Visited a plant that cuts and lays up fleece, open cloth and dry composite sheet. It runs its own handling robots and pays for their repairs. Suction fails there because the air goes straight through the goods. They want a pneumatic needle gripper that lifts a sheet and lets go of it cleanly. Other plants ask for the same, so plan on 1,000 a year.

**Handling**
- 0.5 kg of sheet, with the robot accelerating at 10 m/s².
- 90 N on all needles together at 6 bar, moving at about 100 mm/s.
- Penetration set by the operator from 0.5 mm to at least 2 mm, never above 3 mm, with the gripper on the arm and no special tools.
- Withdrawn tips at least 0.5 mm below the contact face.
- Contact face no larger than 35 x 35 mm, because some cut pieces are narrow. Some goods are tacky with binder, and light ones cling.
- The robot may press on the stack with 100 N.

**Fitting in**
- At most 95 mm wide, 40 mm deep and 110 mm high with needles out; 250 g.
- Some stations have a 30 mm round clamp, 12 mm wide and open at the rear. Others have a flat bracket with two M3 screws 24 mm apart.
- Filtered air, 3 to 8 bar. Each station has two switched lines with M5 fittings (ports to ISO 16030) and a third with an M3 fitting, all for 4 mm hose.
- The controller must be able to see the needles' position with the plant's 4 mm round magnetic switches, which slide into C-slots.
- 5 to 60 °C, with lint about.

**Running cost**
- Two shifts, one pick every 4 s: about 3.6 million cycles a year. Greasing once a year at most.
- A damaged needle is changed at the bench within 10 minutes, with hand tools and no resetting.
- Selling price about €450, so the works cost should stay under €200.

# The design

**What the sheet asks of the needles**

The sheet itself is a small load: 0.5 kg at 10 m/s² plus gravity is 0.5 x 19.8 = 9.9 N. The 90 N is for driving the needles into dense goods, and that sizes the machine.

Straight pins would let the sheet slide off, so I use two slanted rows that cross and then spread apart, stretching the cloth between them. At 45° a needle runs 2.5 mm sideways in 2.5 mm of depth; at 30° to the face it runs 4.3 mm. I take 30°. Tips standing 2.5 mm out and hiding 1 mm deep need 3.5 / sin 30° = 7 mm of stroke.

A 30 x 30 mm pad stays inside the contact limit. It takes four 2 mm needles per row, 7.15 mm apart. The rows interleave, so opposing needles are about 3.55 mm apart and their 2.3 mm bores leave 1.25 mm of wall. Five per row over the same 25 mm would leave only about 0.5 mm.

**One piston for two slanted rows**

A cylinder behind each row is the obvious layout. Behind a needle carriage that reaches 30 mm out, a cylinder 20 mm long and 17 mm across brings the width to 2 x (50 cos 30° + 8.5 sin 30°) = 95 mm. That is the whole width allowed, with no cover on. It also doubles the pistons and stops, and nothing keeps the rows in step.

One upright piston in the base can drive both rows. A cross-slot pushing a pin on each slide is simple, but with friction of 0.15 only 23 % of the piston's force reaches the needles. It would need 393 N, hence a bore of about 32 mm, wider than the shank. A double-sided rack with one pinion per side passes the force on one to one and rolls instead of rubbing, so I choose that.

I put the pinion pins 17.6 mm from the axis. Module 0.8 with 23 teeth gives an 18.4 mm pitch circle, which reaches both the central rack and the rack under the slide. Seven millimetres turns each pinion 7 / 9.2 rad = 44°.

**The bore, between force and ports**

Air above the piston drives the needles out. With a 21 mm bore and an 11 mm stem the area is 251 mm², so 6 bar gives 151 N. Three moving seals at 0.2 N per millimetre of circumference take 26 N and leave 125 N. I allow a seventh for gears and guides on fresh grease and a quarter on old grease: 107 N and 94 N.

A 20 mm bore would fall to 80 N on old grease. A 22 mm bore would leave under 0.4 mm of metal beside the M5 port drillings, where 21 mm leaves 0.9 mm.

A return spring would save the seal inside the piston, but it must beat the 20 N of drag from the other two. That leaves 151 - 20 - 20 = 111 N at the rack and 83 N at the needles on old grease, which is too little, so both station lines are used.

Drawing in at 8 bar, the piston pulls 0.8 x 283 = 226 N. If one row jams, its side carries all of that. On a 4.8 mm wide pinion tooth it is 226 / (4.8 x 0.8 x 0.33) = 178 MPa, where the pinion's steel core yields at about 600 MPa. The aluminium rack teeth, thicker at the root, see about 120 MPa against 500 MPa. Impact at the stops may put about 180 N on a tooth, an estimate still to be tested; the rack teeth's fatigue under it has yet to be worked out. Slanted 0.5 mm throttles in the base are meant to hold the speed near 100 mm/s. The stops act on the piston, so standing air pressure doesn't rest on the teeth.

**Setting the depth from the foot**

The outward stop is the shoulder of an M18 x 1 adjuster in the shank. One turn takes off 1 mm of stroke, or 0.5 mm of depth. It turns with a one-euro coin from the open foot, and a brass-tipped M3 screw locks it from the side. The lock screw's mouth ends 15.7 mm above the foot and the block starts at 30.6 mm, so the 12 mm clamp fits between.

**Materials and processes at 1,000 a year**

Base and head weigh about 120 g in aluminium; in steel they would be near 350 g, over the whole allowance. A casting die at, say, €20,000 adds €10 apiece over two years, and the bores, threads and slideways would still need cutting. With the cost aim in mind I machine both from 6061 and anodise them.

Piston, rack, slides and adjuster are anodised 7075. The same few pinion teeth work in every cycle, so the pinions are case-hardened 16MnCr5, hobbed, and run on bought hardened pins. Needles are hardened 420 stainless.

The gland is acetal. In one piece it closes the cylinder, guides the stem, buffers the inward stop and keeps the rack square to the pinions.

The two covers are thin shells. At 2,000 a year a simple mould costs less than milling them hollow, so they are PA6, shaped for a mould without side slides.

The pad is PTFE, because binder hardly sticks to it. PTFE creeps under screws, so the screws seat on steel sleeves that let the pad be pinched by only 0.04 mm. The screw pairs are staggered: without that, one hole on each side would cut into a needle bore.

**Air, switches and building it**

All three hoses plug into the front and the bracket screws are on the back. The third line feeds a gallery under the pad and blows out at all eight needles. Magnets in the slides are there to trip the plant's switches, which lie in C-slots with their leads running out along the arms. The gripper has no wiring of its own.

The adjuster goes into the base from above, because its collar can't pass the thread. Piston, gland and rack follow as one group, then the head, held by four M2.5 screws. Next come pinions and pins, then slides and guide rods. A slide stops 0.7 mm from the tower and 0.8 mm from its rod post, against a tooth pitch of 2.5 mm, so it can't work one tooth out. Pad, needles and covers go on last.

To change a needle, I remove one screw and the cover it holds, loosen one M2 set screw and pull the needle out through the pad. The new one seats on the bottom of its hole, so its tip needs no setting.

**Against the brief**

- Width, depth and height: met, at 84 x 33.2 x 95.6 mm over covers and extended tips, without hose fittings.
- Mass: about 0.2 kg by estimate, under 250 g; to be weighed.
- Contact face: met, 30 x 30 mm.
- Penetration: met, up to 2.5 mm, and 0.5 mm at 3 mm of stroke. Below 2 mm of stroke the tips don't emerge.
- Withdrawn tips: met, 1 mm below the face.
- Setting on the arm: met with a coin and a hex key. The shank's wall is only 2 mm around the coin room, so the clamp must sit above the lock screw, and overtightening it may stiffen the adjuster; a torque limit for it must be found.
- 90 N at 6 bar: 94 N calculated on old grease. That 4 % is my thinnest margin; to be tested.
- Speed, and running at 3 bar: to be tested. At 3 bar, 75 N must break the seals loose. At 8 bar, the piston's 226 N puts 57 N on each M2.5 body screw, which yields at about 1.5 kN.
- 0.5 kg payload: the needles are strong enough, as 9.9 N on the tips of one row alone gives at most about 470 MPa and hardened 420 yields above 1,000 MPa. But the grip depends on the cloth; to be tested.
- 100 N on the pad: met, about 0.15 MPa on the face that its holes leave, where PTFE takes about 4 MPa for 1 % of squash. On a bracket, each M3 screw sees about 50 N across and 75 N along it, and yields at about 2 kN.
- Clean release: to be tested. Some of the puff escapes backwards through the 0.15 mm gap around each needle.
- Clamp and bracket: met, with 14.9 mm of free 30 mm shank for the 12 mm clamp and two M3 threads 24 mm apart.
- Air connections: the M5 ports have the 4.5 mm of full thread that ISO 16030 asks, but their centres lie only 3.4 and 3.6 mm from the block's edges, so the fittings' seals are to be tested there. The standard's sealing face is to be checked first, and the block made taller if it runs over the edge.
- Switches: the slots fit; the switching point is to be tested.
- Temperature and lint: to be tested.
- A year between greasings, and the wear of seals and teeth over its 3.6 million cycles: to be tested.
- Needle change: no resetting, met; the 10 minutes are to be timed, with a thread locker for both screws that sets within them still to be chosen.
- Cost: not costed; parts and assembly must be priced against the €200 before release. One cylinder, bar stock, bought pins and moulded covers serve it.

design.py (build123d, millimetres) builds the pieces and their assembly, and ends with product, the parts list, where each made piece names the folder of its shop programs. Its other words: bodies: what moves as one, the first standing still; joins: how the copies of a body hold; joints: a tree, each at 0 in the pose drawn; after: joints that move first; holds_by: the pair that keeps a setting, or hand, or load; stops: copies that meet at the end of a range; couples: gears, screws, belts and cables; order: each copy with the way it comes from, and how far; show: about six seconds of the product at work; comes_out: pulls right out; yearly: how many are made in a year; spec: the ratings, loads, sizes and flows of such a product; drives: what moves each axis; tools: tool points with their payload.

FILE: design.py
"""Pneumatic needle gripper: one piston drives two crossing rows of four needles through racks and pinions."""
import math

from build123d import *


THICK = 30  # base, head and pad, front to back
SLOPE = 30  # needles to the pad
STROKE = 7
LEAST_STROKE = 1
LEAD_IN = 0.3
DRILL_POINT = 140
PILOT_D = 2.8  # drilled ahead of the 3 mm reamers
PITCH = {2: 0.4, 2.5: 0.45, 3: 0.5, 5: 0.8}  # ISO metric coarse

# Base: heights from the foot
SHANK_D, SHANK_L, SHANK_CHAMFER = 30, 30.6, 1  # fits 30 mm end-of-arm clamps
BLOCK_W, BLOCK_H = 38, 20.5
BASE_H = SHANK_L + BLOCK_H
WAIST_W, WAIST_MOUTH, WAIST_ANGLE, WAIST_R = 30, 19.6, 30, 3.5
RIB_RELIEF, RIB_FOOT = 1, 3.6
PORT_X, PORT_RISE, UPPER_PORT_Z = 10.5, 13.5, 47.5
PORTS = [(PORT_X, UPPER_PORT_Z), (-PORT_X, UPPER_PORT_Z - PORT_RISE)]  # extend, retract
PORT_M, PORT_THREAD, PORT_DRILL = 5, 5.7, 6.9  # ISO 16030 M5: 4.5 of full thread above the bottoming tap's lead
PORT_MOUTH, LOCK_MOUTH, BLOW_MOUTH = 0.15, 0.2, 0.25  # chamfers at the threads
THROTTLE_D = 0.5  # from each port into the bore; holds the piston to about 100 mm/s, so that it meets its stops softly
THROTTLE_SLANT, THROTTLE_FROM, THROTTLE_L = 20, 3.6, 6  # drilled through the port's mouth, square to its floor
MOUNT_M, MOUNT_SPAN, MOUNT_Z, MOUNT_THREAD, MOUNT_DRILL = 3, 24, 40.85, 5.5, 6.5  # two M3 at 24 on the back, for brackets
LOCK_M, LOCK_Z, LOCK_L = 3, 14, 5
LOCK_TIP_D, LOCK_TIP_L = 2, 0.8
BORE_D, BORE_FLOOR = 21, 22
RELIEF_W = 0.9  # the bore is relieved where a throttle enters, so that no seal touches its edge
FINE_D, FINE_PITCH, FINE_FROM = 18, 1, 16.5  # M18 x 1
BACKING_D = 18.05  # backs the adjuster opposite the lock screw and keeps it upright
COIN_ROOM_D, COIN_ROOM_H = 26, 11.5  # lets in a one-euro coin
BODY_M, BODY_SCREW_L, BODY_SCREW_X, BODY_SCREW_Y = 2.5, 25, 15.9, 11.8
BODY_CLEAR_D, BODY_CBORE_D, BODY_CBORE_H = 2.7, 4.8, 2.6
BODY_SCREWS = [(i * BODY_SCREW_X, j * BODY_SCREW_Y) for i, j in ((1, 1), (-1, 1), (-1, -1), (1, -1))]

# Seals and running fits of the cylinder
CORD, GROOVE_W, GROOVE_DEPTH = 1.5, 2, 1.3  # O-rings squeezed 15 % once the faces are anodised
PLAY = 0.12  # off each sliding diameter; the anodising takes up 0.05 of it
RAMP, RAMP_ANGLE = 0.3, 20  # ISO 3601-2 lead-in that a seal passes, its edges rounded by tumbling
RAMP_L = RAMP / math.tan(math.radians(RAMP_ANGLE))
RELIEF_D = BORE_D + 2 * RAMP

# Gearing
MODULE, TEETH, PRESSURE_ANGLE, BACKLASH = 0.8, 23, 20, 0.06
PITCH_R = MODULE * TEETH / 2
TOOTH_PITCH = math.pi * MODULE
PINION_W, HUB_D, PINION_L, ROOT_R = 4.8, 4.8, 19.6, 0.25
WEB_HOLES, WEB_HOLE_D, WEB_CIRCLE_D = 5, 3.5, 8.8
PIN_D, PIN_X, PIN_H, PIN_L, PIN_DOME, PIN_MOUTH = 3, 17.6, 13, 30, 0.7, 0.5
PIN_PRESS_D, PIN_RUN_D = 2.98, 3.03  # reamed: tight and running on a 3 m6 pin

# Head: heights from the face that sits on the base.
# Along each arm, u runs outward from where the needle rows cross, and v stands square to it.
HEAD_H, TOWER_W, CROSS_H = 39, 30, 39.9
EAR_H, RECESS_W, HEAD_CHAMFER = 3, 38.2, 1
TOWER_U, END_U = 14.8, 44.5
NOTCH_U, NOTCH_V, NOTCH_D, NOTCH_DEPTH = 14.4, -6.6, 2, 3.5
SLOT_V, SLOT_D, SLOT_MOUTH, SLOT_SINK, SLOT_APEX_R = -10.4, 4.1, 3.2, 2.25, 4  # C-slot for 4 mm round sensors
SLOT_OVERLAP = 0.9  # the slots' round parts are drilled and meet in a mitre
LEDGE_V, LEDGE_W = -7.05, 2
LIP_GROOVE_U, LIP_GROOVE_W, LIP_GROOVE_DEPTH = 19.5, 1.8, 3.3  # along each ledge, for the cover's tapered lip
RAIL_V, WAY_V, WAY_W, WAY_R = -2.4, -4.25, 23.8, 2.5
POST_W, POST_V = 5.8, 2.3
POCKET_W, POCKET_END, POCKET_V, POCKET_R = 19.8, 41, -23.8, 5
WELL_END, WELL_V = 33, -25.4
CHAMBER_L, CHAMBER_W, CHAMBER_R, CHAMBER_H = 21, 26.6, 5, 19  # open below; takes the rack and the gland's fork
GLAND_SEAT_L = 25.2
DOME_D, DOME_H, DOME_POINT = 18.5, 30.5, 118
BODY_THREAD, BODY_DRILL = 8, 9
BLOW_M, BLOW_H, BLOW_THREAD, BLOW_DRILL = 3, 35.5, 4.5, 9  # M3 push-in fitting
GALLERY_W, GALLERY_L, GALLERY_DEPTH, RISER_D, RISER_Y = 2.4, 27.5, 1.2, 2, -7.15
ROD_D, ROD_L, ROD_V = 2.97, 32, -1.2  # slips into its seats, so that a slide can be changed
ROD_SEAT_D, ROD_REAM, ROD_DRILL = 3, 32.3, 33
FUNNEL_FROM, FUNNEL_TO, FUNNEL_H, FUNNEL_TIP = 21.5, 34.5, 2.8, 0.1  # lead-in along housing and pocket

# Needles and pad
NEEDLE_D, POINT_L, POINT_D = 2, 9, 0.2
NEEDLE_L, BUTT_CHAMFER = 31, 0.2
NEEDLE_PITCH, NEEDLE_SPAN, TIP_RISE = 7.15, 25, 2.5
NEEDLE_YS = [NEEDLE_SPAN / 2 - k * NEEDLE_PITCH for k in range(4)]
GUIDE_D = 2.3  # bores that lead the needles through head and pad
NOZZLE_D = 1.3  # a blow-off hole crosses each needle hole and blunts its feather edges
PAD_T, PAD_CHAMFER = 3, 0.8
PAD_M, PAD_SCREW_X, PAD_SCREW_SPAN, PAD_STAGGER = 2, 11, 20.4, 1.3
PAD_SCREWS = [(i * PAD_SCREW_X, j * PAD_SCREW_SPAN / 2 - i * PAD_STAGGER) for i, j in ((1, 1), (-1, 1), (-1, -1), (1, -1))]
PAD_CBORE_D, PAD_CBORE_H = 4.4, 1.8
PAD_SCREW_L, PAD_CLEAR_D, PAD_THREAD, PAD_DRILL = 6, 3.1, 5.5, 6.2
# The screws seat on steel sleeves, which locate the pad on the head and let it be pinched by PAD_PINCH only
PAD_SLEEVE_D, PAD_SLEEVE_BORE, PAD_SLEEVE_L, PAD_PINCH = 2.98, 2.1, 2.5, 0.04
PAD_SEAT_D, PAD_SEAT_MOUTH = 3, 0.15

# Slide: from its front face, on the plane of the needles
# Its stroke ends less than a third of a tooth from the tower and from the post, which times both rows
SLIDE_U, SLIDE_L, SLIDE_W, SLIDE_R = 15.5, 17.7, 23.6, 2
SLIDE_SOLE, SLIDE_DECK, SLIDE_TOP = -4.15, -2.2, 3
HOLDER_L, HOLDER_EDGE = 7.5, 14.4
SLEEVE_W, SLEEVE_TOP, SLEEVE_R, RACK_W = 5, 1.3, 2.5, 5.5
SEAT_D, GRUB_M, GRUB_L, GRUB_U = 2.05, 2, 2, 3.2
MAGNET_D, MAGNET_H, MAGNET_Y, MAGNET_U = 5, 2, 8.4, 3.75  # about 4.5 mT along the sensor slot
MAGNET_SEAT_D, MAGNET_SEAT_H = 5.1, 2.2

# Piston: heights from its underside
DISC_H, STEM_D, STEM_H = 4.4, 11, 18.2
STUD_M, STUD_D, STUD_THREAD, PISTON_L = 5, 4.96, 7, 38
CAVITY_D, CAVITY_H, CAVITY_DRILL = 9, 13.2, 8.5

# Rack: on the piston's stud, either way up
RACK_L, RACK_T, RACK_BORE = 14, 7.35, 5.03

# Gland: closes the cylinder, bears the stem and keeps the rack square to the pinions. Heights as for the head
FLANGE_T, FLANGE_PLAY = 1.8, 0.1
PLUG_H, PLUG_PLAY, BUFFER_D, BUFFER_H = 3.3, 0.08, 15, 4.6
BODY_RING_D, BODY_RING_CORD, BODY_RING_H, BODY_GROOVE_W = 20, 1, -1.55, 1.3  # in the plug, past the bore's lead-in; squeezed 20 %
STEM_RING_H = -2
FORK_D, FORK_H, FORK_W = 16, 13, 7.5

# Adjuster: heights from its foot
FOOT_SINK, FOOT_L = 3.5, 16.5
FINE_ALLOWANCE = 0.13  # off the thread's pitch diameter: 6g once the anodising has added 0.05
NECK_D, STALK_D = 16.4, 12.5
HOLLOW_D, HOLLOW_H, CORE_D, CORE_H, VENT_D = 14, 20.3, 10, 29, 3
ADJUSTER_L, GUIDE_RING_H = 44.2, 41.6
GUIDE_PLAY = 0.35  # only the guide's seal touches the piston
COIN_SLOT_W, COIN_SLOT_H = 2.5, 3  # one-euro coin, 2.33 thick

# Cover: from its open end, on the plane of the needles
COVER_U, COVER_L, COVER_W, COVER_TOP, COVER_LOW = 15.1, 31, 33.2, 4.9, -7
COVER_CHAMFER, COVER_HEM = 0.7, 0.3
COVER_WALL, COVER_DRAFT = 1.3, 0.5
BOSS_V, BOSS_D, BOSS_H, BOSS_ROUND = -7.8, 7.4, 2.6, 0.4
COVER_CBORE_D, COVER_CBORE_H, CBORE_ROUND = 5.3, 1.4, 0.3
COVER_M, COVER_SCREW_L, COVER_CLEAR_D = 2.5, 5, 2.7
LIP_Y, LIP_T, NOSE_L, COVER_FILLET = 13.4, 1.1, 1.1, 0.5
LIP_TAPER = 3  # the lips widen toward the closed end: the mould's core shuts on its cavity along their edges

# Places that follow from the sizes above
SIN, COS = math.sin(math.radians(SLOPE)), math.cos(math.radians(SLOPE))
SIDES = [Location(), Rot(0, 0, 180)]
ARMS = [side * Location((0, 0, CROSS_H), (0, SLOPE, 0)) for side in SIDES]
PIN_U, PIN_V = PIN_X * COS + (CROSS_H - PIN_H) * SIN, PIN_X * SIN - (CROSS_H - PIN_H) * COS
SLOT_L = END_U + SLOT_V * SIN / COS + SLOT_OVERLAP
SLOT_Y = THICK / 2 - SLOT_SINK
ROD_Y = (NEEDLE_YS[1] + NEEDLE_YS[2]) / 2
ROD_U, POST_U = END_U - ROD_REAM, (POCKET_END + END_U) / 2
FUNNEL_Y = WAY_W / 2 + LEAD_IN - FUNNEL_H
NOZZLE_X = (HEAD_H + PAD_T / 2 - CROSS_H) * COS / SIN
NOZZLES = [(-way * NOZZLE_X, way * y) for way in (1, -1) for y in NEEDLE_YS]
TIP_U = -(HEAD_H + PAD_T + TIP_RISE - CROSS_H) / SIN
SEAT_L = TIP_U + NEEDLE_L - SLIDE_U
PAD_SEAT_H = PAD_SLEEVE_L - (PAD_T - PAD_CBORE_H - PAD_PINCH)
PISTON_Z = BASE_H - BUFFER_H - STROKE - DISC_H
RACK_Z = PISTON_Z + STEM_H
COLLAR_H, SHOULDER_H = BORE_FLOOR - FOOT_SINK, PISTON_Z - FOOT_SINK
COVER_SEAT = END_U - COVER_U
RACK_PITCH_X, SLIDE_PITCH_V = PIN_X - PITCH_R, PIN_V + PITCH_R
RACK_GAPS = [RACK_L / 2 + k * TOOTH_PITCH for k in range(-3, 4)]
MESH_U = PIN_U - PITCH_R * math.radians(90 + SLOPE) + TOOTH_PITCH / 2
SLIDE_GAPS = [MESH_U - SLIDE_U + k * TOOTH_PITCH for k in range(2, 10)]

ON_FLOOR = (Align.CENTER, Align.CENTER, Align.MIN)


def on_arm(u, v):
    """The head's x and z at u, v of the right arm."""
    return u * COS + v * SIN, CROSS_H - u * SIN + v * COS


def both_sides(half):
    return [*half, *[(-x, z) for x, z in reversed(half)]]


def point_length(d, angle=DRILL_POINT):
    return d / 2 / math.tan(math.radians(angle / 2))


def facing(at, normal):
    return Plane(at, z_dir=normal).location


def half_section(points):
    """A sketch of (radius, height) points, to be revolved about Z."""
    with BuildSketch(Plane.XZ) as section:
        with BuildLine():
            Polyline(*points, close=True)
        make_face()
    return section.sketch


def drilled(d, depth, angle=DRILL_POINT, mouth=0):
    """A hole down from z = 0 with its drill point; mouth is its chamfer."""
    rim = [(d / 2 + mouth, 0), (d / 2, -mouth)] if mouth else [(d / 2, 0)]
    with BuildPart() as hole:
        revolve(half_section([(0, 0), *rim, (d / 2, -depth), (0, -depth - point_length(d, angle))]), Axis.Z)
    return hole.part


def tapped(m, thread, depth, mouth=0):
    """A metric coarse thread down from z = 0, in a hole drilled to depth."""
    with BuildPart() as hole:
        add(drilled(m - PITCH[m], depth))
        add(drilled(m, thread, 180, mouth))
    return hole.part


def ring_groove(bore, height, play=PLAY):
    """The corners of an O-ring groove, going up a shaft that slides in that bore."""
    outer, root = (bore - play) / 2, bore / 2 - GROOVE_DEPTH
    low, high = height - GROOVE_W / 2, height + GROOVE_W / 2
    return [(outer, low), (root, low), (root, high), (outer, high)]


def cylinder_wall():
    """The base's bore from its floor to its mouth, as (radius, height), with a ramped relief at each port and the body seal's lead-in."""
    bore, relief = BORE_D / 2, RELIEF_D / 2
    (_, upper), (_, lower) = PORTS
    low, high, mouth = lower - RELIEF_W / 2, lower + RELIEF_W / 2, upper - RELIEF_W / 2
    return [(bore, BORE_FLOOR), (bore, low - RAMP_L), (relief, low), (relief, high), (bore, high + RAMP_L),
            (bore, mouth - RAMP_L), (relief, mouth), (relief, BASE_H - RAMP_L), (relief + RAMP, BASE_H)]


def throttles():
    """For each port, the point on its axis that the throttle's drill passes, and the way that it goes."""
    slant = math.radians(THROTTLE_SLANT)
    return [(Vector(x, THROTTLE_FROM - THICK / 2, z), Vector(-math.copysign(math.sin(slant), x), math.cos(slant), 0)) for x, z in PORTS]


def rack_gaps(plane, places):
    """Tooth gaps along the plane's x, which is the pitch line; the teeth point along its y."""
    half, lean = TOOTH_PITCH / 4 + BACKLASH / 2, math.tan(math.radians(PRESSURE_ANGLE))
    flank = [(half - 1.25 * MODULE * lean, -1.25 * MODULE), (half + 2 * MODULE * lean, 2 * MODULE)]
    with BuildSketch(plane) as gaps:
        with Locations(*[(place, 0) for place in places]):
            Polygon(*both_sides(flank), align=None)
    return gaps.sketch


def block_outline():
    """The base's block seen along the shank, as (x, y, corner radius)."""
    floor = WAIST_MOUTH / 2 - (BLOCK_W - WAIST_W) / 2 * math.tan(math.radians(WAIST_ANGLE))
    quarter = [(WAIST_W / 2, floor, WAIST_R), (BLOCK_W / 2, WAIST_MOUTH / 2, 0), (BLOCK_W / 2, THICK / 2, 0)]
    right = [*[(x, -y, r) for x, y, r in reversed(quarter)], *quarter]
    return [*right, *[(-x, -y, r) for x, y, r in right]]


def head_flank(shoulder_v):
    """The head's right side, from under its ear to the top of the tower."""
    heel = (END_U - (CROSS_H + EAR_H) * SIN) / COS
    brow = CROSS_H - (TOWER_U - TOWER_W / 2 * COS) / SIN
    return [(heel, -EAR_H), on_arm(END_U, shoulder_v), on_arm(TOWER_U, shoulder_v), (TOWER_W / 2, brow), (TOWER_W / 2, HEAD_H)]


def slot_mouth(past=2):
    """The mouth of the sensor slots on one face, as (x, z, corner radius)."""
    low, high = SLOT_V - SLOT_MOUTH / 2, SLOT_V + SLOT_MOUTH / 2
    (x0, z0), (x1, z1) = on_arm(END_U + past, low), on_arm(END_U + past, high)
    return [(-x0, z0, 0), (0, CROSS_H + low / COS, 0), (x0, z0, 0), (x1, z1, 0), (0, CROSS_H + high / COS, SLOT_APEX_R), (-x1, z1, 0)]


def rounded_outline(plane, corners):
    with BuildSketch(plane) as outline:
        Polygon(*[(x, y) for x, y, _ in corners], align=None)
        for x, y, radius in corners:
            if radius:
                fillet(outline.vertices().sort_by_distance((x, y, 0))[0], radius)
    return outline.sketch


def make_base():
    foot = SHANK_D / 2
    with BuildPart() as base:
        revolve(half_section([(0, 0), (foot - SHANK_CHAMFER, 0), (foot, SHANK_CHAMFER), (foot, SHANK_L), (0, SHANK_L)]), Axis.Z)
        extrude(rounded_outline(Plane.XY.offset(SHANK_L), block_outline()), BLOCK_H)

        # Relief along the ribs
        edge, low, high = BLOCK_W / 2, SHANK_L + RIB_FOOT, BASE_H - EAR_H
        with BuildSketch(Plane.XZ):
            Polygon((edge, low), (edge, high), (edge - RIB_RELIEF, high), (edge - RIB_RELIEF, low + RIB_RELIEF), align=None)
            mirror(about=Plane.YZ)
        extrude(amount=THICK / 2, both=True, mode=Mode.SUBTRACT)

        # Coin room, adjuster thread and cylinder bore
        inside = [
            (0, 0), (COIN_ROOM_D / 2 + LEAD_IN, 0), (COIN_ROOM_D / 2, LEAD_IN), (COIN_ROOM_D / 2, COIN_ROOM_H),
            (BACKING_D / 2, COIN_ROOM_H), (BACKING_D / 2, FINE_FROM), (FINE_D / 2, FINE_FROM), (FINE_D / 2, BORE_FLOOR), *cylinder_wall(),
            (0, BASE_H)]
        revolve(half_section(inside), Axis.Z, mode=Mode.SUBTRACT)

        # Air ports with their throttles, mounting holes, lock screw and body screws
        with Locations(*[facing((x, -THICK / 2, z), (0, -1, 0)) for x, z in PORTS]):
            add(tapped(PORT_M, PORT_THREAD, PORT_DRILL, PORT_MOUTH), mode=Mode.SUBTRACT)
        with Locations(*[facing(at, -way) for at, way in throttles()]):
            add(drilled(THROTTLE_D, THROTTLE_L), mode=Mode.SUBTRACT)
        with Locations(*[facing((i * MOUNT_SPAN / 2, THICK / 2, MOUNT_Z), (0, 1, 0)) for i in (1, -1)]):
            add(tapped(MOUNT_M, MOUNT_THREAD, MOUNT_DRILL, PORT_MOUTH), mode=Mode.SUBTRACT)
        with Locations(facing((foot, 0, LOCK_Z), (1, 0, 0))):
            add(drilled(LOCK_M, foot - NECK_D / 2, 180, LOCK_MOUTH), mode=Mode.SUBTRACT)
        with Locations(*[facing((x, y, SHANK_L), (0, 0, -1)) for x, y in BODY_SCREWS]):
            add(drilled(BODY_CBORE_D, BODY_CBORE_H, 180), mode=Mode.SUBTRACT)
            add(drilled(BODY_CLEAR_D, BLOCK_H, 180), mode=Mode.SUBTRACT)
    return base.part


def funnel(past=0.5):
    """The 45 degree lead-in that breaks the edges of rails and pocket, in u, y, v."""
    radius = FUNNEL_H + past
    with BuildPart() as lead_in:
        with BuildSketch(Plane.XY.offset(RAIL_V - FUNNEL_H + FUNNEL_TIP)):
            with Locations(((FUNNEL_FROM + FUNNEL_TO) / 2, 0)):
                RectangleRounded(FUNNEL_TO - FUNNEL_FROM + 2 * radius, 2 * (FUNNEL_Y + radius), radius)
        extrude(amount=radius + past - FUNNEL_TIP)
        chamfer(lead_in.edges().group_by(Axis.Z)[0], radius - FUNNEL_TIP)
    return lead_in.part


def arm_cuts():
    """What each arm loses, in u, y, v: slide housing, pinion pocket, cover ledges with their grooves, sensor slots and bores."""
    past = END_U + 2 * WAY_R
    with BuildPart() as cuts:
        with BuildSketch(Plane.XY.offset(WAY_V)):
            with Locations(((TOWER_U + past) / 2, 0)):
                RectangleRounded(past - TOWER_U, WAY_W, WAY_R)
            with Locations((POST_U, ROD_Y)):
                Rectangle(END_U - POCKET_END, POST_W, mode=Mode.SUBTRACT)
        extrude(amount=RAIL_V - WAY_V)
        for end, floor in ((POCKET_END, POCKET_V), (WELL_END, WELL_V)):
            with BuildSketch(Plane.XY.offset(floor)):
                with Locations(((TOWER_U + end) / 2, 0)):
                    RectangleRounded(end - TOWER_U, POCKET_W, POCKET_R)
            extrude(amount=WAY_V - floor)
        for face in (1, -1):
            with Locations(((TOWER_U + past) / 2, face * (THICK - LEDGE_W) / 2, LEDGE_V)):
                Box(past - TOWER_U, LEDGE_W, RAIL_V - LEDGE_V, align=ON_FLOOR)
            with BuildSketch(Plane.XZ.offset(face * THICK / 2)):
                with Locations(((LIP_GROOVE_U + past) / 2, LEDGE_V + LIP_GROOVE_W / 2)):
                    SlotCenterToCenter(past - LIP_GROOVE_U, LIP_GROOVE_W)
            extrude(amount=-face * LIP_GROOVE_DEPTH)
            with Locations(facing((NOTCH_U, face * THICK / 2, NOTCH_V), (0, face, 0))):
                add(drilled(NOTCH_D, NOTCH_DEPTH, 180))
            with Locations(facing((END_U, face * SLOT_Y, SLOT_V), (1, 0, 0))):
                add(drilled(SLOT_D, SLOT_L))
        with Locations(*[facing((TOWER_U, y, 0), (1, 0, 0)) for y in NEEDLE_YS]):
            add(drilled(GUIDE_D, TOWER_U + GUIDE_D, 180))
        with Locations(facing((END_U, ROD_Y, ROD_V), (1, 0, 0))):
            add(drilled(ROD_SEAT_D, ROD_REAM, 180, LEAD_IN))
            add(drilled(PILOT_D, ROD_DRILL))
        with Locations((POST_U, ROD_Y, POST_V)):
            add(drilled(GRUB_M, POST_V - ROD_V, 180))
        with Locations(facing((END_U, 0, BOSS_V), (1, 0, 0))):
            add(drilled(COVER_M, END_U - POCKET_END, 180, 0.1))
    return cuts.part


def make_head():
    with BuildPart() as head:
        with BuildSketch(Plane.XZ):
            Polygon(*both_sides([(RECESS_W / 2, 0), (RECESS_W / 2, -EAR_H), *head_flank(RAIL_V)]), align=None)
        extrude(amount=THICK / 2, both=True)
        rims = [edge for face in head.faces().filter_by(Axis.Y) for edge in face.edges()]
        chamfer([edge for edge in rims if abs(edge.center().X) > RECESS_W / 2 + 1 and edge.center().Z < PIN_H], HEAD_CHAMFER)

        # Posts for the guide rods, then the inside of both arms
        with Locations(*[arm * Pos(POST_U, ROD_Y, RAIL_V) for arm in ARMS]):
            Box(END_U - POCKET_END, POST_W, POST_V - RAIL_V, align=ON_FLOOR)
        with Locations(*ARMS):
            add(arm_cuts(), mode=Mode.SUBTRACT)
            add(funnel(), mode=Mode.SUBTRACT)
        for side in SIDES:
            extrude(side * rounded_outline(Plane.XZ.offset(SLOT_Y), slot_mouth()), SLOT_SINK, mode=Mode.SUBTRACT)

        # Seat of the gland, chamber for the rack, and the hollow above it
        with BuildSketch():
            RectangleRounded(GLAND_SEAT_L, CHAMBER_W, CHAMBER_R)
        extrude(amount=FLANGE_T, mode=Mode.SUBTRACT)
        chamfer([edge for edge in head.edges(Select.LAST) if abs(edge.center().Z) < 0.01], LEAD_IN)
        with BuildSketch():
            RectangleRounded(CHAMBER_L, CHAMBER_W, CHAMBER_R)
        extrude(amount=CHAMBER_H, mode=Mode.SUBTRACT)
        with Locations(Rot(180, 0, 0)):
            add(drilled(DOME_D, DOME_H, DOME_POINT), mode=Mode.SUBTRACT)

        # Pinion pins and screws
        with Locations(*[facing((i * PIN_X, j * THICK / 2, PIN_H), (0, j, 0)) for i in (1, -1) for j in (1, -1)]):
            add(drilled(PIN_PRESS_D, THICK / 2, 180, PIN_MOUTH), mode=Mode.SUBTRACT)
        with Locations(*[facing((x, y, 0), (0, 0, -1)) for x, y in BODY_SCREWS]):
            add(tapped(BODY_M, BODY_THREAD, BODY_DRILL), mode=Mode.SUBTRACT)
        with Locations(*[(x, y, HEAD_H) for x, y in PAD_SCREWS]):
            add(tapped(PAD_M, PAD_THREAD, PAD_DRILL), mode=Mode.SUBTRACT)
            add(drilled(PAD_SEAT_D, PAD_SEAT_H, 180, PAD_SEAT_MOUTH), mode=Mode.SUBTRACT)

        # Blow-off: port, riser and a gallery that opens into all eight needle holes of the pad
        with Locations(facing((0, -THICK / 2, BLOW_H), (0, -1, 0))):
            add(tapped(BLOW_M, BLOW_THREAD, BLOW_DRILL, BLOW_MOUTH), mode=Mode.SUBTRACT)
        with Locations((0, RISER_Y, HEAD_H)):
            add(drilled(RISER_D, HEAD_H - BLOW_H), mode=Mode.SUBTRACT)
        with BuildSketch(Plane.XY.offset(HEAD_H)):
            SlotOverall(GALLERY_L, GALLERY_W, rotation=90)
        extrude(amount=-GALLERY_DEPTH, mode=Mode.SUBTRACT)
    return head.part


def make_pad():
    with BuildPart() as pad:
        Box(TOWER_W, THICK, PAD_T, align=ON_FLOOR)
        chamfer(pad.edges().group_by(Axis.Z)[-1], PAD_CHAMFER)
        with Locations(*[(x, y, PAD_T) for x, y in PAD_SCREWS]):
            CounterBoreHole(PAD_CLEAR_D / 2, PAD_CBORE_D / 2, PAD_CBORE_H)
        with Locations(*[Pos(0, 0, -HEAD_H) * arm * facing((0, y, 0), (1, 0, 0)) for arm in ARMS for y in NEEDLE_YS]):
            Cylinder(GUIDE_D / 2, 2 * abs(TIP_U), mode=Mode.SUBTRACT)
        with Locations(*[(x, y, PAD_T) for x, y in NOZZLES]):
            Hole(NOZZLE_D / 2)
    return pad.part


def make_piston():
    disc, stem, stud, cavity = (BORE_D - PLAY) / 2, (STEM_D - PLAY) / 2, STUD_D / 2, CAVITY_D / 2
    thread, start = PISTON_L - STUD_THREAD, 0.7 * PITCH[STUD_M]
    section = [
        (cavity + RAMP, 0), (disc - LEAD_IN, 0), (disc, LEAD_IN), *ring_groove(BORE_D, DISC_H / 2), (disc, DISC_H - LEAD_IN),
        (disc - LEAD_IN, DISC_H), (stem, DISC_H), (stem, STEM_H - RAMP_L), (stem - RAMP, STEM_H), (stud, STEM_H), (stud, thread),
        (STUD_M / 2, thread), (STUD_M / 2, PISTON_L - start), (STUD_M / 2 - start, PISTON_L), (0, PISTON_L),
        (0, CAVITY_H + point_length(CAVITY_DRILL)), (CAVITY_DRILL / 2, CAVITY_H), (cavity, CAVITY_H), (cavity, RAMP_L)]
    with BuildPart() as piston:
        revolve(half_section(section), Axis.Z)
    return piston.part


def make_rack():
    with BuildPart() as rack:
        Box(2 * (RACK_PITCH_X + MODULE), RACK_T, RACK_L, align=ON_FLOOR)
        for way in (1, -1):
            pitch_plane = Plane((way * RACK_PITCH_X, 0, 0), x_dir=(0, 0, 1), z_dir=(0, way, 0))
            extrude(rack_gaps(pitch_plane, RACK_GAPS), RACK_T, both=True, mode=Mode.SUBTRACT)
        with Locations(facing((0, 0, 0), (0, 0, -1)), facing((0, 0, RACK_L), (0, 0, 1))):
            add(drilled(RACK_BORE, RACK_L / 2, 180, LEAD_IN), mode=Mode.SUBTRACT)
    return rack.part


def make_gland():
    plug, stem, root = (RELIEF_D - PLUG_PLAY) / 2, STEM_D / 2, (STEM_D - PLAY) / 2 + GROOVE_DEPTH
    low, high = STEM_RING_H - GROOVE_W / 2, STEM_RING_H + GROOVE_W / 2
    below, above = BODY_RING_H - BODY_GROOVE_W / 2, BODY_RING_H + BODY_GROOVE_W / 2
    with BuildPart() as gland:
        with BuildSketch():
            RectangleRounded(GLAND_SEAT_L - FLANGE_PLAY, CHAMBER_W - FLANGE_PLAY, CHAMBER_R)
        extrude(amount=FLANGE_T)

        # Plug with the body seal's groove and the buffer that the piston stops on; fork
        outside = [(0, -BUFFER_H), (BUFFER_D / 2, -BUFFER_H), (BUFFER_D / 2, -PLUG_H), (plug - LEAD_IN, -PLUG_H), (plug, LEAD_IN - PLUG_H),
                   (plug, below), (BODY_RING_D / 2, below), (BODY_RING_D / 2, above), (plug, above), (plug, 0), (0, 0)]
        revolve(half_section(outside), Axis.Z)
        Cylinder(FORK_D / 2, FORK_H, align=ON_FLOOR)
        with BuildSketch(Plane.YZ):
            Polygon(*both_sides([(FORK_W / 2, FLANGE_T), (FORK_W / 2, FORK_H - LEAD_IN), (FORK_W / 2 + LEAD_IN, FORK_H)]), align=None)
        extrude(amount=FORK_D, both=True, mode=Mode.SUBTRACT)

        # Stem bore with its seal groove
        inside = [(0, -BUFFER_H), (stem + LEAD_IN, -BUFFER_H), (stem, LEAD_IN - BUFFER_H), (stem, low), (root, low), (root, high), (stem, high),
                  (stem, FORK_H), (0, FORK_H)]
        revolve(half_section(inside), Axis.Z, mode=Mode.SUBTRACT)
    return gland.part


def make_adjuster():
    foot, neck, collar, guide = FINE_D / 2, NECK_D / 2, (BORE_D - PLAY) / 2, (CAVITY_D - GUIDE_PLAY) / 2
    start, top = 0.7 * FINE_PITCH, COLLAR_H + DISC_H
    section = [
        (VENT_D / 2, 0), (foot - start, 0), (foot, start), (foot, FOOT_L), (neck, FOOT_L), (neck, COLLAR_H), (collar, COLLAR_H),
        *ring_groove(BORE_D, COLLAR_H + DISC_H / 2), (collar, top - LEAD_IN), (collar - LEAD_IN, top), (STALK_D / 2, top),
        (STALK_D / 2, SHOULDER_H), (guide, SHOULDER_H), *ring_groove(CAVITY_D, GUIDE_RING_H, GUIDE_PLAY),
        (guide, ADJUSTER_L - RAMP_L), (guide - RAMP, ADJUSTER_L), (VENT_D / 2, ADJUSTER_L)]
    with BuildPart() as adjuster:
        revolve(half_section(section), Axis.Z)
        with Locations(Rot(180, 0, 0)):
            add(drilled(HOLLOW_D, HOLLOW_H), mode=Mode.SUBTRACT)
            add(drilled(CORE_D, CORE_H), mode=Mode.SUBTRACT)
        Box(2 * FINE_D, COIN_SLOT_W, COIN_SLOT_H, align=ON_FLOOR, mode=Mode.SUBTRACT)
    return adjuster.part


def make_pinion():
    pressure = math.radians(PRESSURE_ANGLE)
    base, root, tip = PITCH_R * math.cos(pressure), PITCH_R - 1.25 * MODULE, PITCH_R + MODULE

    def flank_point(radius, side):
        roll = math.acos(min(base / radius, 1))
        angle = (TOOTH_PITCH / 2 - BACKLASH) / 2 / PITCH_R + math.tan(pressure) - pressure - math.tan(roll) + roll
        return radius * math.cos(angle), side * radius * math.sin(angle)

    with BuildPart() as pinion:
        with BuildSketch(mode=Mode.PRIVATE) as tooth:
            with BuildLine():
                for side in (1, -1):
                    Spline(*[flank_point(base + (tip - base) * (k / 5) ** 2, side) for k in range(6)])
                    Line(flank_point(root - MODULE, side), flank_point(base, side))
                ThreePointArc(flank_point(tip, 1), (tip, 0), flank_point(tip, -1))
                Line(flank_point(root - MODULE, 1), flank_point(root - MODULE, -1))
            make_face()
        with BuildSketch() as wheel:
            with PolarLocations(0, TEETH):
                add(tooth.sketch)
            Circle(root)
            fillet([corner for corner in wheel.vertices() if abs(math.hypot(corner.X, corner.Y) - root) < 0.01], ROOT_R)
            with PolarLocations(WEB_CIRCLE_D / 2, WEB_HOLES):
                Circle(WEB_HOLE_D / 2, mode=Mode.SUBTRACT)
        extrude(amount=PINION_W / 2, both=True)
        Cylinder(HUB_D / 2, PINION_L)
        levels = pinion.edges().group_by(Axis.Z)
        chamfer(levels[0] + levels[-1], LEAD_IN)
        with Locations(*[facing((0, 0, end * PINION_L / 2), (0, 0, end)) for end in (1, -1)]):
            add(drilled(PIN_RUN_D, PINION_L / 2, 180, LEAD_IN), mode=Mode.SUBTRACT)
    return pinion.part


def slide_top_outline():
    """Needle holder and rod sleeve seen from above, as (u, y, corner radius)."""
    near, far = ROD_Y - SLEEVE_W / 2, ROD_Y + SLEEVE_W / 2
    return [(0, -SLIDE_W / 2, SLIDE_R), (HOLDER_L, -SLIDE_W / 2, 0), (HOLDER_L, near, SLEEVE_R), (SLIDE_L, near, 0),
            (SLIDE_L, far, 0), (HOLDER_L, far, SLEEVE_R), (HOLDER_L, HOLDER_EDGE, 0), (0, HOLDER_EDGE, 0)]


def make_slide():
    along = (Align.MIN, Align.CENTER, Align.MIN)
    with BuildPart() as slide:
        with Locations((0, 0, SLIDE_SOLE)):
            Box(SLIDE_L, SLIDE_W, SLIDE_DECK - SLIDE_SOLE, align=along)
        fillet(slide.edges().filter_by(Axis.Z).group_by(Axis.X)[0], SLIDE_R)
        extrude(rounded_outline(Plane.XY.offset(SLIDE_DECK), slide_top_outline()), SLIDE_TOP - SLIDE_DECK)
        with Locations((HOLDER_L, 0, SLEEVE_TOP)):
            Box(SLIDE_L, SLIDE_W, SLIDE_TOP, align=along, mode=Mode.SUBTRACT)

        # Rack
        with Locations((0, 0, SLIDE_PITCH_V - MODULE)):
            Box(SLIDE_L, RACK_W, SLIDE_SOLE - SLIDE_PITCH_V + MODULE, align=along)
        pitch_plane = Plane((0, 0, SLIDE_PITCH_V), x_dir=(1, 0, 0), z_dir=(0, 1, 0))
        extrude(rack_gaps(pitch_plane, SLIDE_GAPS), RACK_W, both=True, mode=Mode.SUBTRACT)

        # Rod bore, needle seats with their set screws, and magnet seats
        with Locations(facing((0, ROD_Y, ROD_V), (-1, 0, 0)), facing((SLIDE_L, ROD_Y, ROD_V), (1, 0, 0))):
            add(drilled(PIN_RUN_D, SLIDE_L / 2, 180, LEAD_IN), mode=Mode.SUBTRACT)
        with Locations(*[facing((0, y, 0), (-1, 0, 0)) for y in NEEDLE_YS]):
            add(drilled(SEAT_D, SEAT_L, 180, LEAD_IN), mode=Mode.SUBTRACT)
        with Locations(*[(GRUB_U, y, SLIDE_TOP) for y in NEEDLE_YS]):
            add(drilled(GRUB_M, SLIDE_TOP, 180), mode=Mode.SUBTRACT)
        with Locations(*[facing((MAGNET_U, j * MAGNET_Y, SLIDE_SOLE), (0, 0, -1)) for j in (1, -1)]):
            add(drilled(MAGNET_SEAT_D, MAGNET_SEAT_H, 180, LEAD_IN), mode=Mode.SUBTRACT)
    return slide.part


def make_needle():
    radius = NEEDLE_D / 2
    with BuildPart() as needle:
        revolve(half_section([(0, 0), (radius - BUTT_CHAMFER, 0), (radius, BUTT_CHAMFER), (radius, NEEDLE_L - POINT_L), (POINT_D / 2, NEEDLE_L), (0, NEEDLE_L)]), Axis.Z)
    return needle.part


def cover_draft(u, angle=COVER_DRAFT):
    return u * math.tan(math.radians(angle))


def cover_skin(u):
    """The cover's outside, u from its mouth."""
    half, low, top = COVER_W / 2 - cover_draft(u), COVER_LOW + cover_draft(u), COVER_TOP - cover_draft(u)
    with BuildSketch(Plane.YZ.offset(u)) as section:
        Polygon(*both_sides([(half, low), (half, top)]), align=None)
    return section.sketch


def cover_room(u, depth=1):
    """The cover's inside, u from its mouth; it runs out between the lips, depth below them."""
    half, top = COVER_W / 2 - COVER_WALL - cover_draft(u), COVER_TOP - COVER_WALL - cover_draft(u)
    lip, low = LIP_Y - cover_draft(u, LIP_TAPER), COVER_LOW + cover_draft(u)
    with BuildSketch(Plane.YZ.offset(u)) as section:
        Polygon(*both_sides([(lip, low - depth), (lip, low + LIP_T), (half, low + LIP_T), (half, top)]), align=None)
    return section.sketch


def make_cover():
    with BuildPart() as cover:
        loft([cover_skin(0), cover_skin(COVER_L)], ruled=True)
        chamfer([edge for edge in cover.faces().sort_by(Axis.Z)[0].edges() if abs(edge.center().Y) > 1], COVER_HEM)
        chamfer([edge for edge in cover.edges() if edge.center().X > 1 and edge.center().Z > COVER_LOW / 2], COVER_CHAMFER)
        loft([cover_room(0), cover_room(COVER_SEAT)], ruled=True, mode=Mode.SUBTRACT)
        inside = [edge for edge in cover.edges(Select.LAST) if edge.center().X > 1]
        fillet([edge for edge in inside if abs(edge.center().Y) > LIP_Y or edge.center().Z > 0], COVER_FILLET)

        # The lips lie on the head's ledges and run in their grooves; their noses hook into the notches under the tower
        with Locations(*[(0, face * (LIP_Y + THICK / 2) / 2, COVER_LOW) for face in (1, -1)]):
            Box(NOSE_L, THICK / 2 - LIP_Y, LIP_T, align=(Align.MAX, Align.CENTER, Align.MIN))

        # Screw boss
        with Locations(facing((COVER_SEAT, 0, BOSS_V), (1, 0, 0))):
            Cone(BOSS_D / 2, BOSS_D / 2 - 2 * cover_draft(BOSS_H), BOSS_H, align=ON_FLOOR)
        with Locations(facing((COVER_SEAT + BOSS_H, 0, BOSS_V), (1, 0, 0))):
            CounterBoreHole(COVER_CLEAR_D / 2, COVER_CBORE_D / 2, COVER_CBORE_H, BOSS_H)
        fillet(cover.faces().sort_by(Axis.X)[-1].outer_wire().edges(), BOSS_ROUND)
        fillet(cover.faces().sort_by_distance((COVER_SEAT + BOSS_H - COVER_CBORE_H, COVER_CBORE_D / 2 - 0.5, BOSS_V))[0].outer_wire().edges(), CBORE_ROUND)
    return cover.part


def screw_shank(m, length):
    tip = 0.12 * m
    return [(0, -length), (m / 2 - tip, -length), (m / 2, tip - length), (m / 2, 0)]


def hex_socket(top, across_flats):
    with BuildSketch(Plane.XY.offset(top)) as socket:
        RegularPolygon(across_flats / 2, 6, major_radius=False)
    return socket.sketch


def make_body_screw():
    """ISO 4762 M2.5"""
    with BuildPart() as screw:
        revolve(half_section([*screw_shank(BODY_M, BODY_SCREW_L), (2.25, 0), (2.25, 2.25), (2.05, 2.5), (0, 2.5)]), Axis.Z)
        extrude(hex_socket(2.5, 2), -1.4, mode=Mode.SUBTRACT)
    return screw.part


def make_cover_screw():
    """ISO 7380 M2.5"""
    with BuildPart() as screw:
        with BuildSketch(Plane.XZ):
            with BuildLine():
                Polyline((0.95, 1.4), (0, 1.4), *screw_shank(COVER_M, COVER_SCREW_L), (2.35, 0), (2.35, 0.2))
                RadiusArc((0.95, 1.4), (2.35, 0.2), 2.9)
            make_face()
        revolve(axis=Axis.Z)
        extrude(hex_socket(1.4, 1.5), -0.9, mode=Mode.SUBTRACT)
    return screw.part


def make_pad_screw():
    """ISO 7045 M2, cross recess H0"""
    with BuildPart() as screw:
        with BuildSketch(Plane.XZ):
            with BuildLine():
                Polyline((1.2, 1.6), (0, 1.6), *screw_shank(PAD_M, PAD_SCREW_L), (2, 0), (2, 0.7))
                RadiusArc((1.2, 1.6), (2, 0.7), 1.6)
            make_face()
        revolve(axis=Axis.Z)
        for plane in (Plane.XZ, Plane.YZ):
            with BuildSketch(plane):
                Polygon(*both_sides([(0.4, 0.65), (1.1, 1.6)]), align=None)
            extrude(amount=0.25, both=True, mode=Mode.SUBTRACT)
    return screw.part


def make_set_screw(m, length, key):
    """ISO 4026"""
    with BuildPart() as screw:
        revolve(half_section([*screw_shank(m, length), (0, 0)]), Axis.Z)
        extrude(hex_socket(0, key), -0.39 * length, mode=Mode.SUBTRACT)
    return screw.part


def make_lock_screw():
    """ISO 4026 with a brass tip, which spares the adjuster's thread"""
    with BuildPart() as screw:
        add(make_set_screw(LOCK_M, LOCK_L - LOCK_TIP_L, 1.5))
        with Locations((0, 0, -LOCK_L)):
            Cylinder(LOCK_TIP_D / 2, LOCK_TIP_L, align=ON_FLOOR)
    return screw.part


def make_clamp_screw():
    return make_set_screw(GRUB_M, GRUB_L, 0.9)


def make_rack_nut():
    """ISO 4032 M5"""
    with BuildPart() as nut:
        extrude(hex_socket(0, 8), 4.7)
        revolve(half_section([(STUD_M / 2, 0), (4, 0), (4.7, 0.4), (4.7, 4.3), (4, 4.7), (STUD_M / 2, 4.7)]), Axis.Z, mode=Mode.INTERSECT)
    return nut.part


def make_pad_sleeve():
    with BuildPart() as sleeve:
        Cylinder(PAD_SLEEVE_D / 2, PAD_SLEEVE_L, align=ON_FLOOR)
        chamfer(sleeve.edges().filter_by(GeomType.CIRCLE), 0.1)
        Hole(PAD_SLEEVE_BORE / 2)
    return sleeve.part


def make_pinion_pin():
    radius, end = PIN_D / 2, PIN_L / 2
    dome = (radius ** 2 + PIN_DOME ** 2) / 2 / PIN_DOME
    with BuildPart() as pin:
        with BuildSketch(Plane.XZ):
            with BuildLine():
                RadiusArc((0, end), (radius, end - PIN_DOME), dome)
                Line((radius, end - PIN_DOME), (radius, PIN_DOME - end))
                RadiusArc((radius, PIN_DOME - end), (0, -end), dome)
                Line((0, -end), (0, end))
            make_face()
        revolve(axis=Axis.Z)
    return pin.part


def make_guide_rod():
    with BuildPart() as rod:
        Cylinder(ROD_D / 2, ROD_L, align=ON_FLOOR)
        chamfer(rod.edges().filter_by(GeomType.CIRCLE), LEAD_IN)
    return rod.part


def make_magnet():
    with BuildPart() as magnet:
        Cylinder(MAGNET_D / 2, MAGNET_H, align=ON_FLOOR)
        chamfer(magnet.edges().filter_by(GeomType.CIRCLE), 0.15)
    return magnet.part


def make_ring(bore, cord):
    with BuildPart() as ring:
        Torus((bore + cord) / 2, cord / 2)
    return ring.part

HEAD = Pos(0, 0, BASE_H)
PLACED_ARMS = [HEAD * arm for arm in ARMS]
PINS = [side * HEAD * Location((PIN_X, 0, PIN_H), (90, 0, 0)) for side in SIDES]

if __name__ == "__main__":
    pinion, pinion_pin, guide_rod, slide, cover = make_pinion(), make_pinion_pin(), make_guide_rod(), make_slide(), make_cover()
    needle, clamp_screw, magnet = make_needle(), make_clamp_screw(), make_magnet()
    body_screw, pad_screw, pad_sleeve, cover_screw = make_body_screw(), make_pad_screw(), make_pad_sleeve(), make_cover_screw()
    bore_ring = make_ring(BORE_D - 2 * CORD, CORD)
    assembly = Compound(children=[
        Location() * make_base(),  # Base-1
        HEAD * make_head(),  # Head-1
        HEAD * Pos(0, 0, HEAD_H) * make_pad(),  # Pad-1
        Pos(0, 0, PISTON_Z) * make_piston(),  # Piston-1
        Pos(0, 0, RACK_Z) * make_rack(),  # Rack-1
        Pos(0, 0, RACK_Z + RACK_L) * make_rack_nut(),  # Rack nut-1
        HEAD * make_gland(),  # Gland-1
        Pos(0, 0, FOOT_SINK) * make_adjuster(),  # Adjuster-1
        *[pin * Rot(0, 0, 180 + 180 / TEETH) * pinion for pin in PINS],  # Pinion
        *[pin * pinion_pin for pin in PINS],  # Pinion pin
        *[arm * Pos(SLIDE_U, 0, 0) * slide for arm in PLACED_ARMS],  # Slide
        *[arm * facing((ROD_U, ROD_Y, ROD_V), (1, 0, 0)) * guide_rod for arm in PLACED_ARMS],  # Guide rod
        *[arm * facing((TIP_U + NEEDLE_L, y, 0), (-1, 0, 0)) * needle for arm in PLACED_ARMS for y in NEEDLE_YS],  # Needle
        *[arm * Pos(SLIDE_U + GRUB_U, y, NEEDLE_D / 2 + GRUB_L) * clamp_screw for arm in PLACED_ARMS for y in NEEDLE_YS],  # Needle screw
        *[arm * Pos(POST_U, ROD_Y, ROD_V + ROD_D / 2 + GRUB_L) * clamp_screw for arm in PLACED_ARMS],  # Rod screw
        *[arm * Pos(SLIDE_U + MAGNET_U, j * MAGNET_Y, SLIDE_SOLE + MAGNET_SEAT_H - MAGNET_H) * magnet for arm in PLACED_ARMS for j in (1, -1)],  # Magnet
        *[arm * Pos(COVER_U, 0, 0) * cover for arm in PLACED_ARMS],  # Cover
        *[arm * facing((END_U + BOSS_H - COVER_CBORE_H, 0, BOSS_V), (1, 0, 0)) * cover_screw for arm in PLACED_ARMS],  # Cover screw
        *[HEAD * Pos(x, y, HEAD_H - PAD_SEAT_H) * pad_sleeve for x, y in PAD_SCREWS],  # Pad sleeve
        *[HEAD * Pos(x, y, HEAD_H - PAD_SEAT_H + PAD_SLEEVE_L) * pad_screw for x, y in PAD_SCREWS],  # Pad screw
        *[facing((x, y, SHANK_L + BODY_CBORE_H), (0, 0, -1)) * body_screw for x, y in BODY_SCREWS],  # Body screw
        facing((FINE_D / 2 + LOCK_L, 0, LOCK_Z), (1, 0, 0)) * make_lock_screw(),  # Lock screw-1
        Pos(0, 0, PISTON_Z + DISC_H / 2) * bore_ring,  # Piston seal-1
        Pos(0, 0, BORE_FLOOR + DISC_H / 2) * bore_ring,  # Adjuster seal-1
        Pos(0, 0, FOOT_SINK + GUIDE_RING_H) * make_ring(CAVITY_D - 2 * CORD, CORD),  # Guide seal-1
        HEAD * Pos(0, 0, STEM_RING_H) * make_ring(STEM_D, CORD),  # Stem seal-1
        HEAD * Pos(0, 0, BODY_RING_H) * make_ring(BODY_RING_D, BODY_RING_CORD),  # Body seal-1
    ])


def copies(name, first, last):
    return [f"{name}-{k}" for k in range(first, last + 1)]


def arm_way(k, u, v):
    """A direction of arm k in the product's axes."""
    return [(1, -1)[k - 1] * (u * COS + v * SIN), 0, v * COS - u * SIN]


def arm_point(k, u, y, v):
    return list((PLACED_ARMS[k - 1] * Pos(u, y, v)).position)


ROWS = {1: "right", 2: "left"}
MM_PER_DEGREE = math.radians(PITCH_R)
ADJUSTER_TURN = 360 * (STROKE - LEAST_STROKE) / FINE_PITCH
UP, DOWN = [0, 0, 1], [0, 0, -1]
FORCE, RATED_BAR, MOST_BAR = 90, 6, 8  # newtons on all needles together, at the rated pressure
OUT_AREA, IN_AREA = (math.pi / 4 * (BORE_D ** 2 - inner ** 2) for inner in (STEM_D, CAVITY_D))  # both strokes together sweep 3.7 cm3
SEAL_DRAG = 0.2 * math.pi * (BORE_D + STEM_D + CAVITY_D)  # 26 N: three greased rings under pressure, at 0.2 N a millimetre
PUSH = RATED_BAR / 10 * OUT_AREA - SEAL_DRAG  # 125 N at the rack, of which teeth, pins and rods take a seventh, or a quarter on old grease
PULL = MOST_BAR / 10 * IN_AREA  # 226 N, the most that the piston puts on its rack and its stop

product = {
    "name": "Pneumatic needle gripper",
    "yearly": 1000,
    "pieces": {
        "Base": {"folder": "base", "material": "aluminium 6061-T6", "finish": "black anodised",
                 "threads": [{"male": False, "d": FINE_D, "pitch": FINE_PITCH, "from": [0, 0, FINE_FROM], "to": [0, 0, BORE_FLOOR]}]},
        "Head": {"folder": "head", "material": "aluminium 6061-T6", "finish": "black anodised"},
        "Pad": {"folder": "pad", "material": "PTFE", "finish": "white plastic"},
        "Piston": {"folder": "piston", "material": "aluminium 7075-T6", "finish": "grey anodised",
                   "threads": [{"male": True, "d": STUD_M, "pitch": PITCH[STUD_M], "from": [0, 0, PISTON_L - STUD_THREAD], "to": [0, 0, PISTON_L]}]},
        "Rack": {"folder": "rack", "material": "aluminium 7075-T6", "finish": "grey anodised"},
        "Gland": {"folder": "gland", "material": "acetal (POM)", "finish": "black plastic"},
        "Adjuster": {"folder": "adjuster", "material": "aluminium 7075-T6", "finish": "grey anodised",
                     "threads": [{"male": True, "d": FINE_D, "pitch": FINE_PITCH, "from": [0, 0, 0], "to": [0, 0, FOOT_L]}]},
        "Pinion": {"folder": "pinion", "material": "case-hardening steel 16MnCr5", "finish": "blackened steel"},
        "Slide": {"folder": "slide", "material": "aluminium 7075-T6", "finish": "grey anodised"},
        "Needle": {"folder": "needle", "material": "stainless steel 420", "finish": "polished stainless steel"},
        "Cover": {"folder": "cover", "material": "PA6", "finish": "#d2201c plastic"},
        "Pinion pin": {"bought": f"hardened dowel pin {PIN_D} m6 x {PIN_L}, domed ends", "material": "stainless steel 420", "finish": "polished stainless steel", "grams": 1.6},
        "Guide rod": {"bought": f"hardened and ground pin {ROD_D} x {ROD_L}", "material": "stainless steel 420", "finish": "polished stainless steel", "grams": 1.7},
        "Pad sleeve": {"bought": f"dowel sleeve {PAD_SEAT_D} x {PAD_SLEEVE_BORE} x {PAD_SLEEVE_L}", "material": "stainless steel 303", "finish": "stainless steel", "grams": 0.07},
        # The nut and all screws but the lock screw go on with a medium thread locker
        "Rack nut": {"bought": f"ISO4032 M{STUD_M}", "finish": "stainless steel"},
        "Rod screw": {"bought": f"ISO4026 M{GRUB_M}x{GRUB_L}"},
        "Needle screw": {"bought": f"ISO4026 M{GRUB_M}x{GRUB_L}"},
        "Magnet": {"bought": f"MAGNET {MAGNET_D}x{MAGNET_H}"},
        "Cover screw": {"bought": f"ISO7380 M{COVER_M}x{COVER_SCREW_L}", "finish": "stainless steel"},
        "Pad screw": {"bought": f"ISO7045 M{PAD_M}x{PAD_SCREW_L}", "finish": "stainless steel"},
        "Body screw": {"bought": f"ISO4762 M{BODY_M}x{BODY_SCREW_L}", "finish": "stainless steel"},
        "Lock screw": {"bought": f"hexagon socket set screw M{LOCK_M} x {LOCK_L} with brass tip", "material": "stainless steel 304", "finish": "stainless steel", "grams": 0.2,
                       "threads": [{"male": True, "d": LOCK_M, "pitch": PITCH[LOCK_M], "from": [0, 0, 0], "to": [0, 0, LOCK_TIP_L - LOCK_L]}]},
        "Piston seal": {"bought": f"ORING {BORE_D - 2 * CORD:g}x{CORD}", "material": "rubber NBR"},
        "Adjuster seal": {"bought": f"ORING {BORE_D - 2 * CORD:g}x{CORD}", "material": "rubber NBR"},
        "Guide seal": {"bought": f"ORING {CAVITY_D - 2 * CORD:g}x{CORD}", "material": "rubber NBR"},
        "Stem seal": {"bought": f"ORING {STEM_D}x{CORD}", "material": "rubber NBR"},
        "Body seal": {"bought": f"ORING {BODY_RING_D}x{BODY_RING_CORD}", "material": "rubber NBR"},
    },
    "bodies": {
        "body": ["Base-1", "Head-1"],
        "piston": ["Piston-1", "Piston seal-1", "Rack-1", "Rack nut-1"],
        **{f"{row} pinion": [f"Pinion-{k}"] for k, row in ROWS.items()},
        **{f"{row} slide": [f"Slide-{k}", *copies("Needle", 4 * k - 3, 4 * k), *copies("Needle screw", 4 * k - 3, 4 * k),
                            *copies("Magnet", 2 * k - 1, 2 * k)] for k, row in ROWS.items()},
        "adjuster": ["Adjuster-1", "Adjuster seal-1", "Guide seal-1"],
        "lock screw": ["Lock screw-1"],
    },
    "joins": [
        *[[f"Pinion pin-{k}", "Head-1", "press"] for k in ROWS],
        *[[name, f"Slide-{k}", "glue"] for k in ROWS for name in copies("Magnet", 2 * k - 1, 2 * k)],
    ],
    "joints": [
        # Ranges are those at the longest stroke; each turn of the adjuster takes 1 mm off their lower end
        {"name": "piston", "type": "slide", "on": "body", "moves": "piston", "at": [0, 0, PISTON_Z], "axis": UP, "range": [0, STROKE]},
        *[{"name": f"{row} pinion", "type": "hinge", "on": "body", "moves": f"{row} pinion", "at": arm_point(k, PIN_U, 0, PIN_V),
           "axis": [0, (1, -1)[k - 1], 0]} for k, row in ROWS.items()],
        *[{"name": f"{row} needles", "type": "slide", "on": "body", "moves": f"{row} slide", "at": arm_point(k, SLIDE_U, ROD_Y, ROD_V),
           "axis": arm_way(k, 1, 0), "range": [0, STROKE]} for k, row in ROWS.items()],
        {"name": "lock", "type": "screw", "on": "body", "moves": "lock screw", "at": [SHANK_D / 2, 0, LOCK_Z], "axis": [1, 0, 0],
         "pitch": PITCH[LOCK_M], "range": [0, 12 * 360], "comes_out": True},
        {"name": "stroke setting", "type": "screw", "on": "body", "moves": "adjuster", "at": [0, 0, FOOT_SINK], "axis": UP, "pitch": FINE_PITCH,
         "range": [0, ADJUSTER_TURN], "after": {"lock": 360, "piston": STROKE}, "holds_by": ["Lock screw-1", "Adjuster-1"]},
    ],
    "stops": [
        {"joint": "piston", "at": 0, "between": ["Piston-1", "Adjuster-1"]},
        {"joint": "piston", "at": STROKE, "between": ["Piston-1", "Gland-1"]},
        {"joint": "stroke setting", "at": 0, "between": ["Adjuster-1", "Base-1"]},
    ],
    "couples": [
        *[{"follows": f"{row} pinion", "drive": "piston", "ratio": 1 / MM_PER_DEGREE, "between": [f"Pinion-{k}", "Rack-1"]} for k, row in ROWS.items()],
        *[{"follows": f"{row} needles", "drive": f"{row} pinion", "ratio": MM_PER_DEGREE, "between": [f"Slide-{k}", f"Pinion-{k}"]} for k, row in ROWS.items()],
    ],
    "drives": [{"joint": "piston", "by": ["Base-1", "Piston-1"], "rated": FORCE, "peak": FORCE * MOST_BAR / RATED_BAR, "speed": 100}],
    "tools": [{"on": "Pad-1", "at": [0, 0, BASE_H + HEAD_H + PAD_T], "payload_kg": 0.5}],
    "order": [
        {"put": ["Base-1"]},
        {"group": "adjuster", "steps": [
            {"put": ["Adjuster-1"]},
            {"put": ["Adjuster seal-1"], "from": UP, "travel": 30},
            {"put": ["Guide seal-1"], "from": UP, "travel": 8}]},
        {"put": ["@adjuster"], "from": UP, "travel": 55},
        {"put": ["Lock screw-1"], "from": [1, 0, 0], "travel": 12},
        {"group": "gland", "steps": [{"put": ["Gland-1"]}, {"put": ["Stem seal-1", "Body seal-1"], "from": DOWN, "travel": 8}]},
        # The stem goes through its seal before the rack is put on; a collet holds the disc while the nut is tightened
        {"group": "piston", "steps": [
            {"put": ["Piston-1"]},
            {"put": ["@gland"], "from": UP, "travel": 30},
            {"put": ["Rack-1"], "from": UP, "travel": 25},
            {"put": ["Rack nut-1"], "from": UP, "travel": 10},
            {"put": ["Piston seal-1"], "from": DOWN, "travel": 6}]},
        {"put": ["@piston"], "from": UP, "travel": 20},
        # The gland's flange locates the head, and its fork turns the rack's teeth to the pinions
        {"put": ["Head-1"], "from": UP, "travel": 30},
        {"put": copies("Body screw", 1, 4), "from": DOWN, "travel": 60},
        # With the piston down, each slide is let down along the tower's face, which leads it to the right tooth
        *[step for k in ROWS for step in (
            {"put": [f"Pinion-{k}"], "path": [[(2, -2)[k - 1], 0, 0], arm_way(k, 0, 35)]},
            {"put": [f"Pinion pin-{k}"], "from": [0, -1, 0], "travel": 32},
            {"group": f"slide {k}", "steps": [
                {"put": [f"Slide-{k}"]},
                {"put": copies("Magnet", 2 * k - 1, 2 * k), "from": arm_way(k, 0, -1), "travel": 6}]},
            {"put": [f"@slide {k}"], "from": arm_way(k, 0, 1), "travel": 20},
            {"put": [f"Guide rod-{k}"], "from": arm_way(k, 1, 0), "travel": 35},
            {"put": [f"Rod screw-{k}"], "from": arm_way(k, 0, 1), "travel": 8})],
        {"put": copies("Pad sleeve", 1, 4), "from": UP, "travel": 6},
        {"put": ["Pad-1"], "from": UP, "travel": 10},
        {"put": copies("Pad screw", 1, 4), "from": UP, "travel": 10},
        *[step for k in ROWS for step in (
            {"put": copies("Needle", 4 * k - 3, 4 * k), "from": arm_way(k, -1, 0), "travel": 40},
            {"put": copies("Needle screw", 4 * k - 3, 4 * k), "from": arm_way(k, 0, 1), "travel": 8},
            {"put": [f"Cover-{k}"], "from": arm_way(k, 1, 0), "travel": 35},
            {"put": [f"Cover screw-{k}"], "from": arm_way(k, 1, 0), "travel": 10})],
    ],
    "show": [
        {"move": {"piston": STROKE}, "seconds": 1},
        {"move": {"piston": 0}, "seconds": 1},
        {"move": {"piston": STROKE}, "seconds": 1},
        {"move": {"lock": 360}, "seconds": 0.3},
        {"move": {"stroke setting": 720}, "seconds": 0.8},
        {"move": {"lock": 0}, "seconds": 0.3},
        {"move": {"piston": 2 * FINE_PITCH}, "seconds": 0.8},
        {"move": {"piston": STROKE}, "seconds": 0.8},
    ],
    # No cables or boards. Supply: filtered air at 3 to 8 bar from the robot's valves, through the user's 4 mm hoses.
    # Upper M5 port: room above the piston, needles out. Lower M5 port: room below it, needles in. Both are throttled. M3 port: blow-off.
    # The magnets in the slides trip optional sensors in the C-slots. Valves and emergency stop belong to the robot.
    "spec": {
        "grams": 182,
        "size": [83.9, 33.2, 93.1 + TIP_RISE],
        "mates": [["Base-1", "M5"], ["Base-1", "M3"], ["Head-1", "M3"]],
        "work": [{"drive": "piston", "by": "fluid", "out": f"{row} needles", "travel": STROKE, "newtons": FORCE / 2, "rated": PUSH / 2} for row in ROWS.values()],
        "loads": [{"in": "Base-1", "bar": MOST_BAR}, {"joint": "piston", "newtons": PULL}, {"on": "Pad-1", "newtons": 100, "way": DOWN}],
        "flows": [
            {"of": "air", "bar": MOST_BAR, "in": [PORT_X, 1 - THICK / 2, UPPER_PORT_Z], "out": [0, (BORE_D + STEM_D) / 4, PISTON_Z + DISC_H + 3], "bore": THROTTLE_D},
            {"of": "air", "bar": MOST_BAR, "in": [-PORT_X, 1 - THICK / 2, UPPER_PORT_Z - PORT_RISE], "out": [0, (BORE_D + STALK_D) / 4, PISTON_Z - 3], "bore": THROTTLE_D},
            {"of": "air", "bar": MOST_BAR, "in": [0, 1 - THICK / 2, BASE_H + BLOW_H], "out": [*NOZZLES[1], BASE_H + HEAD_H + PAD_T - 0.2]},
        ],
    },
}
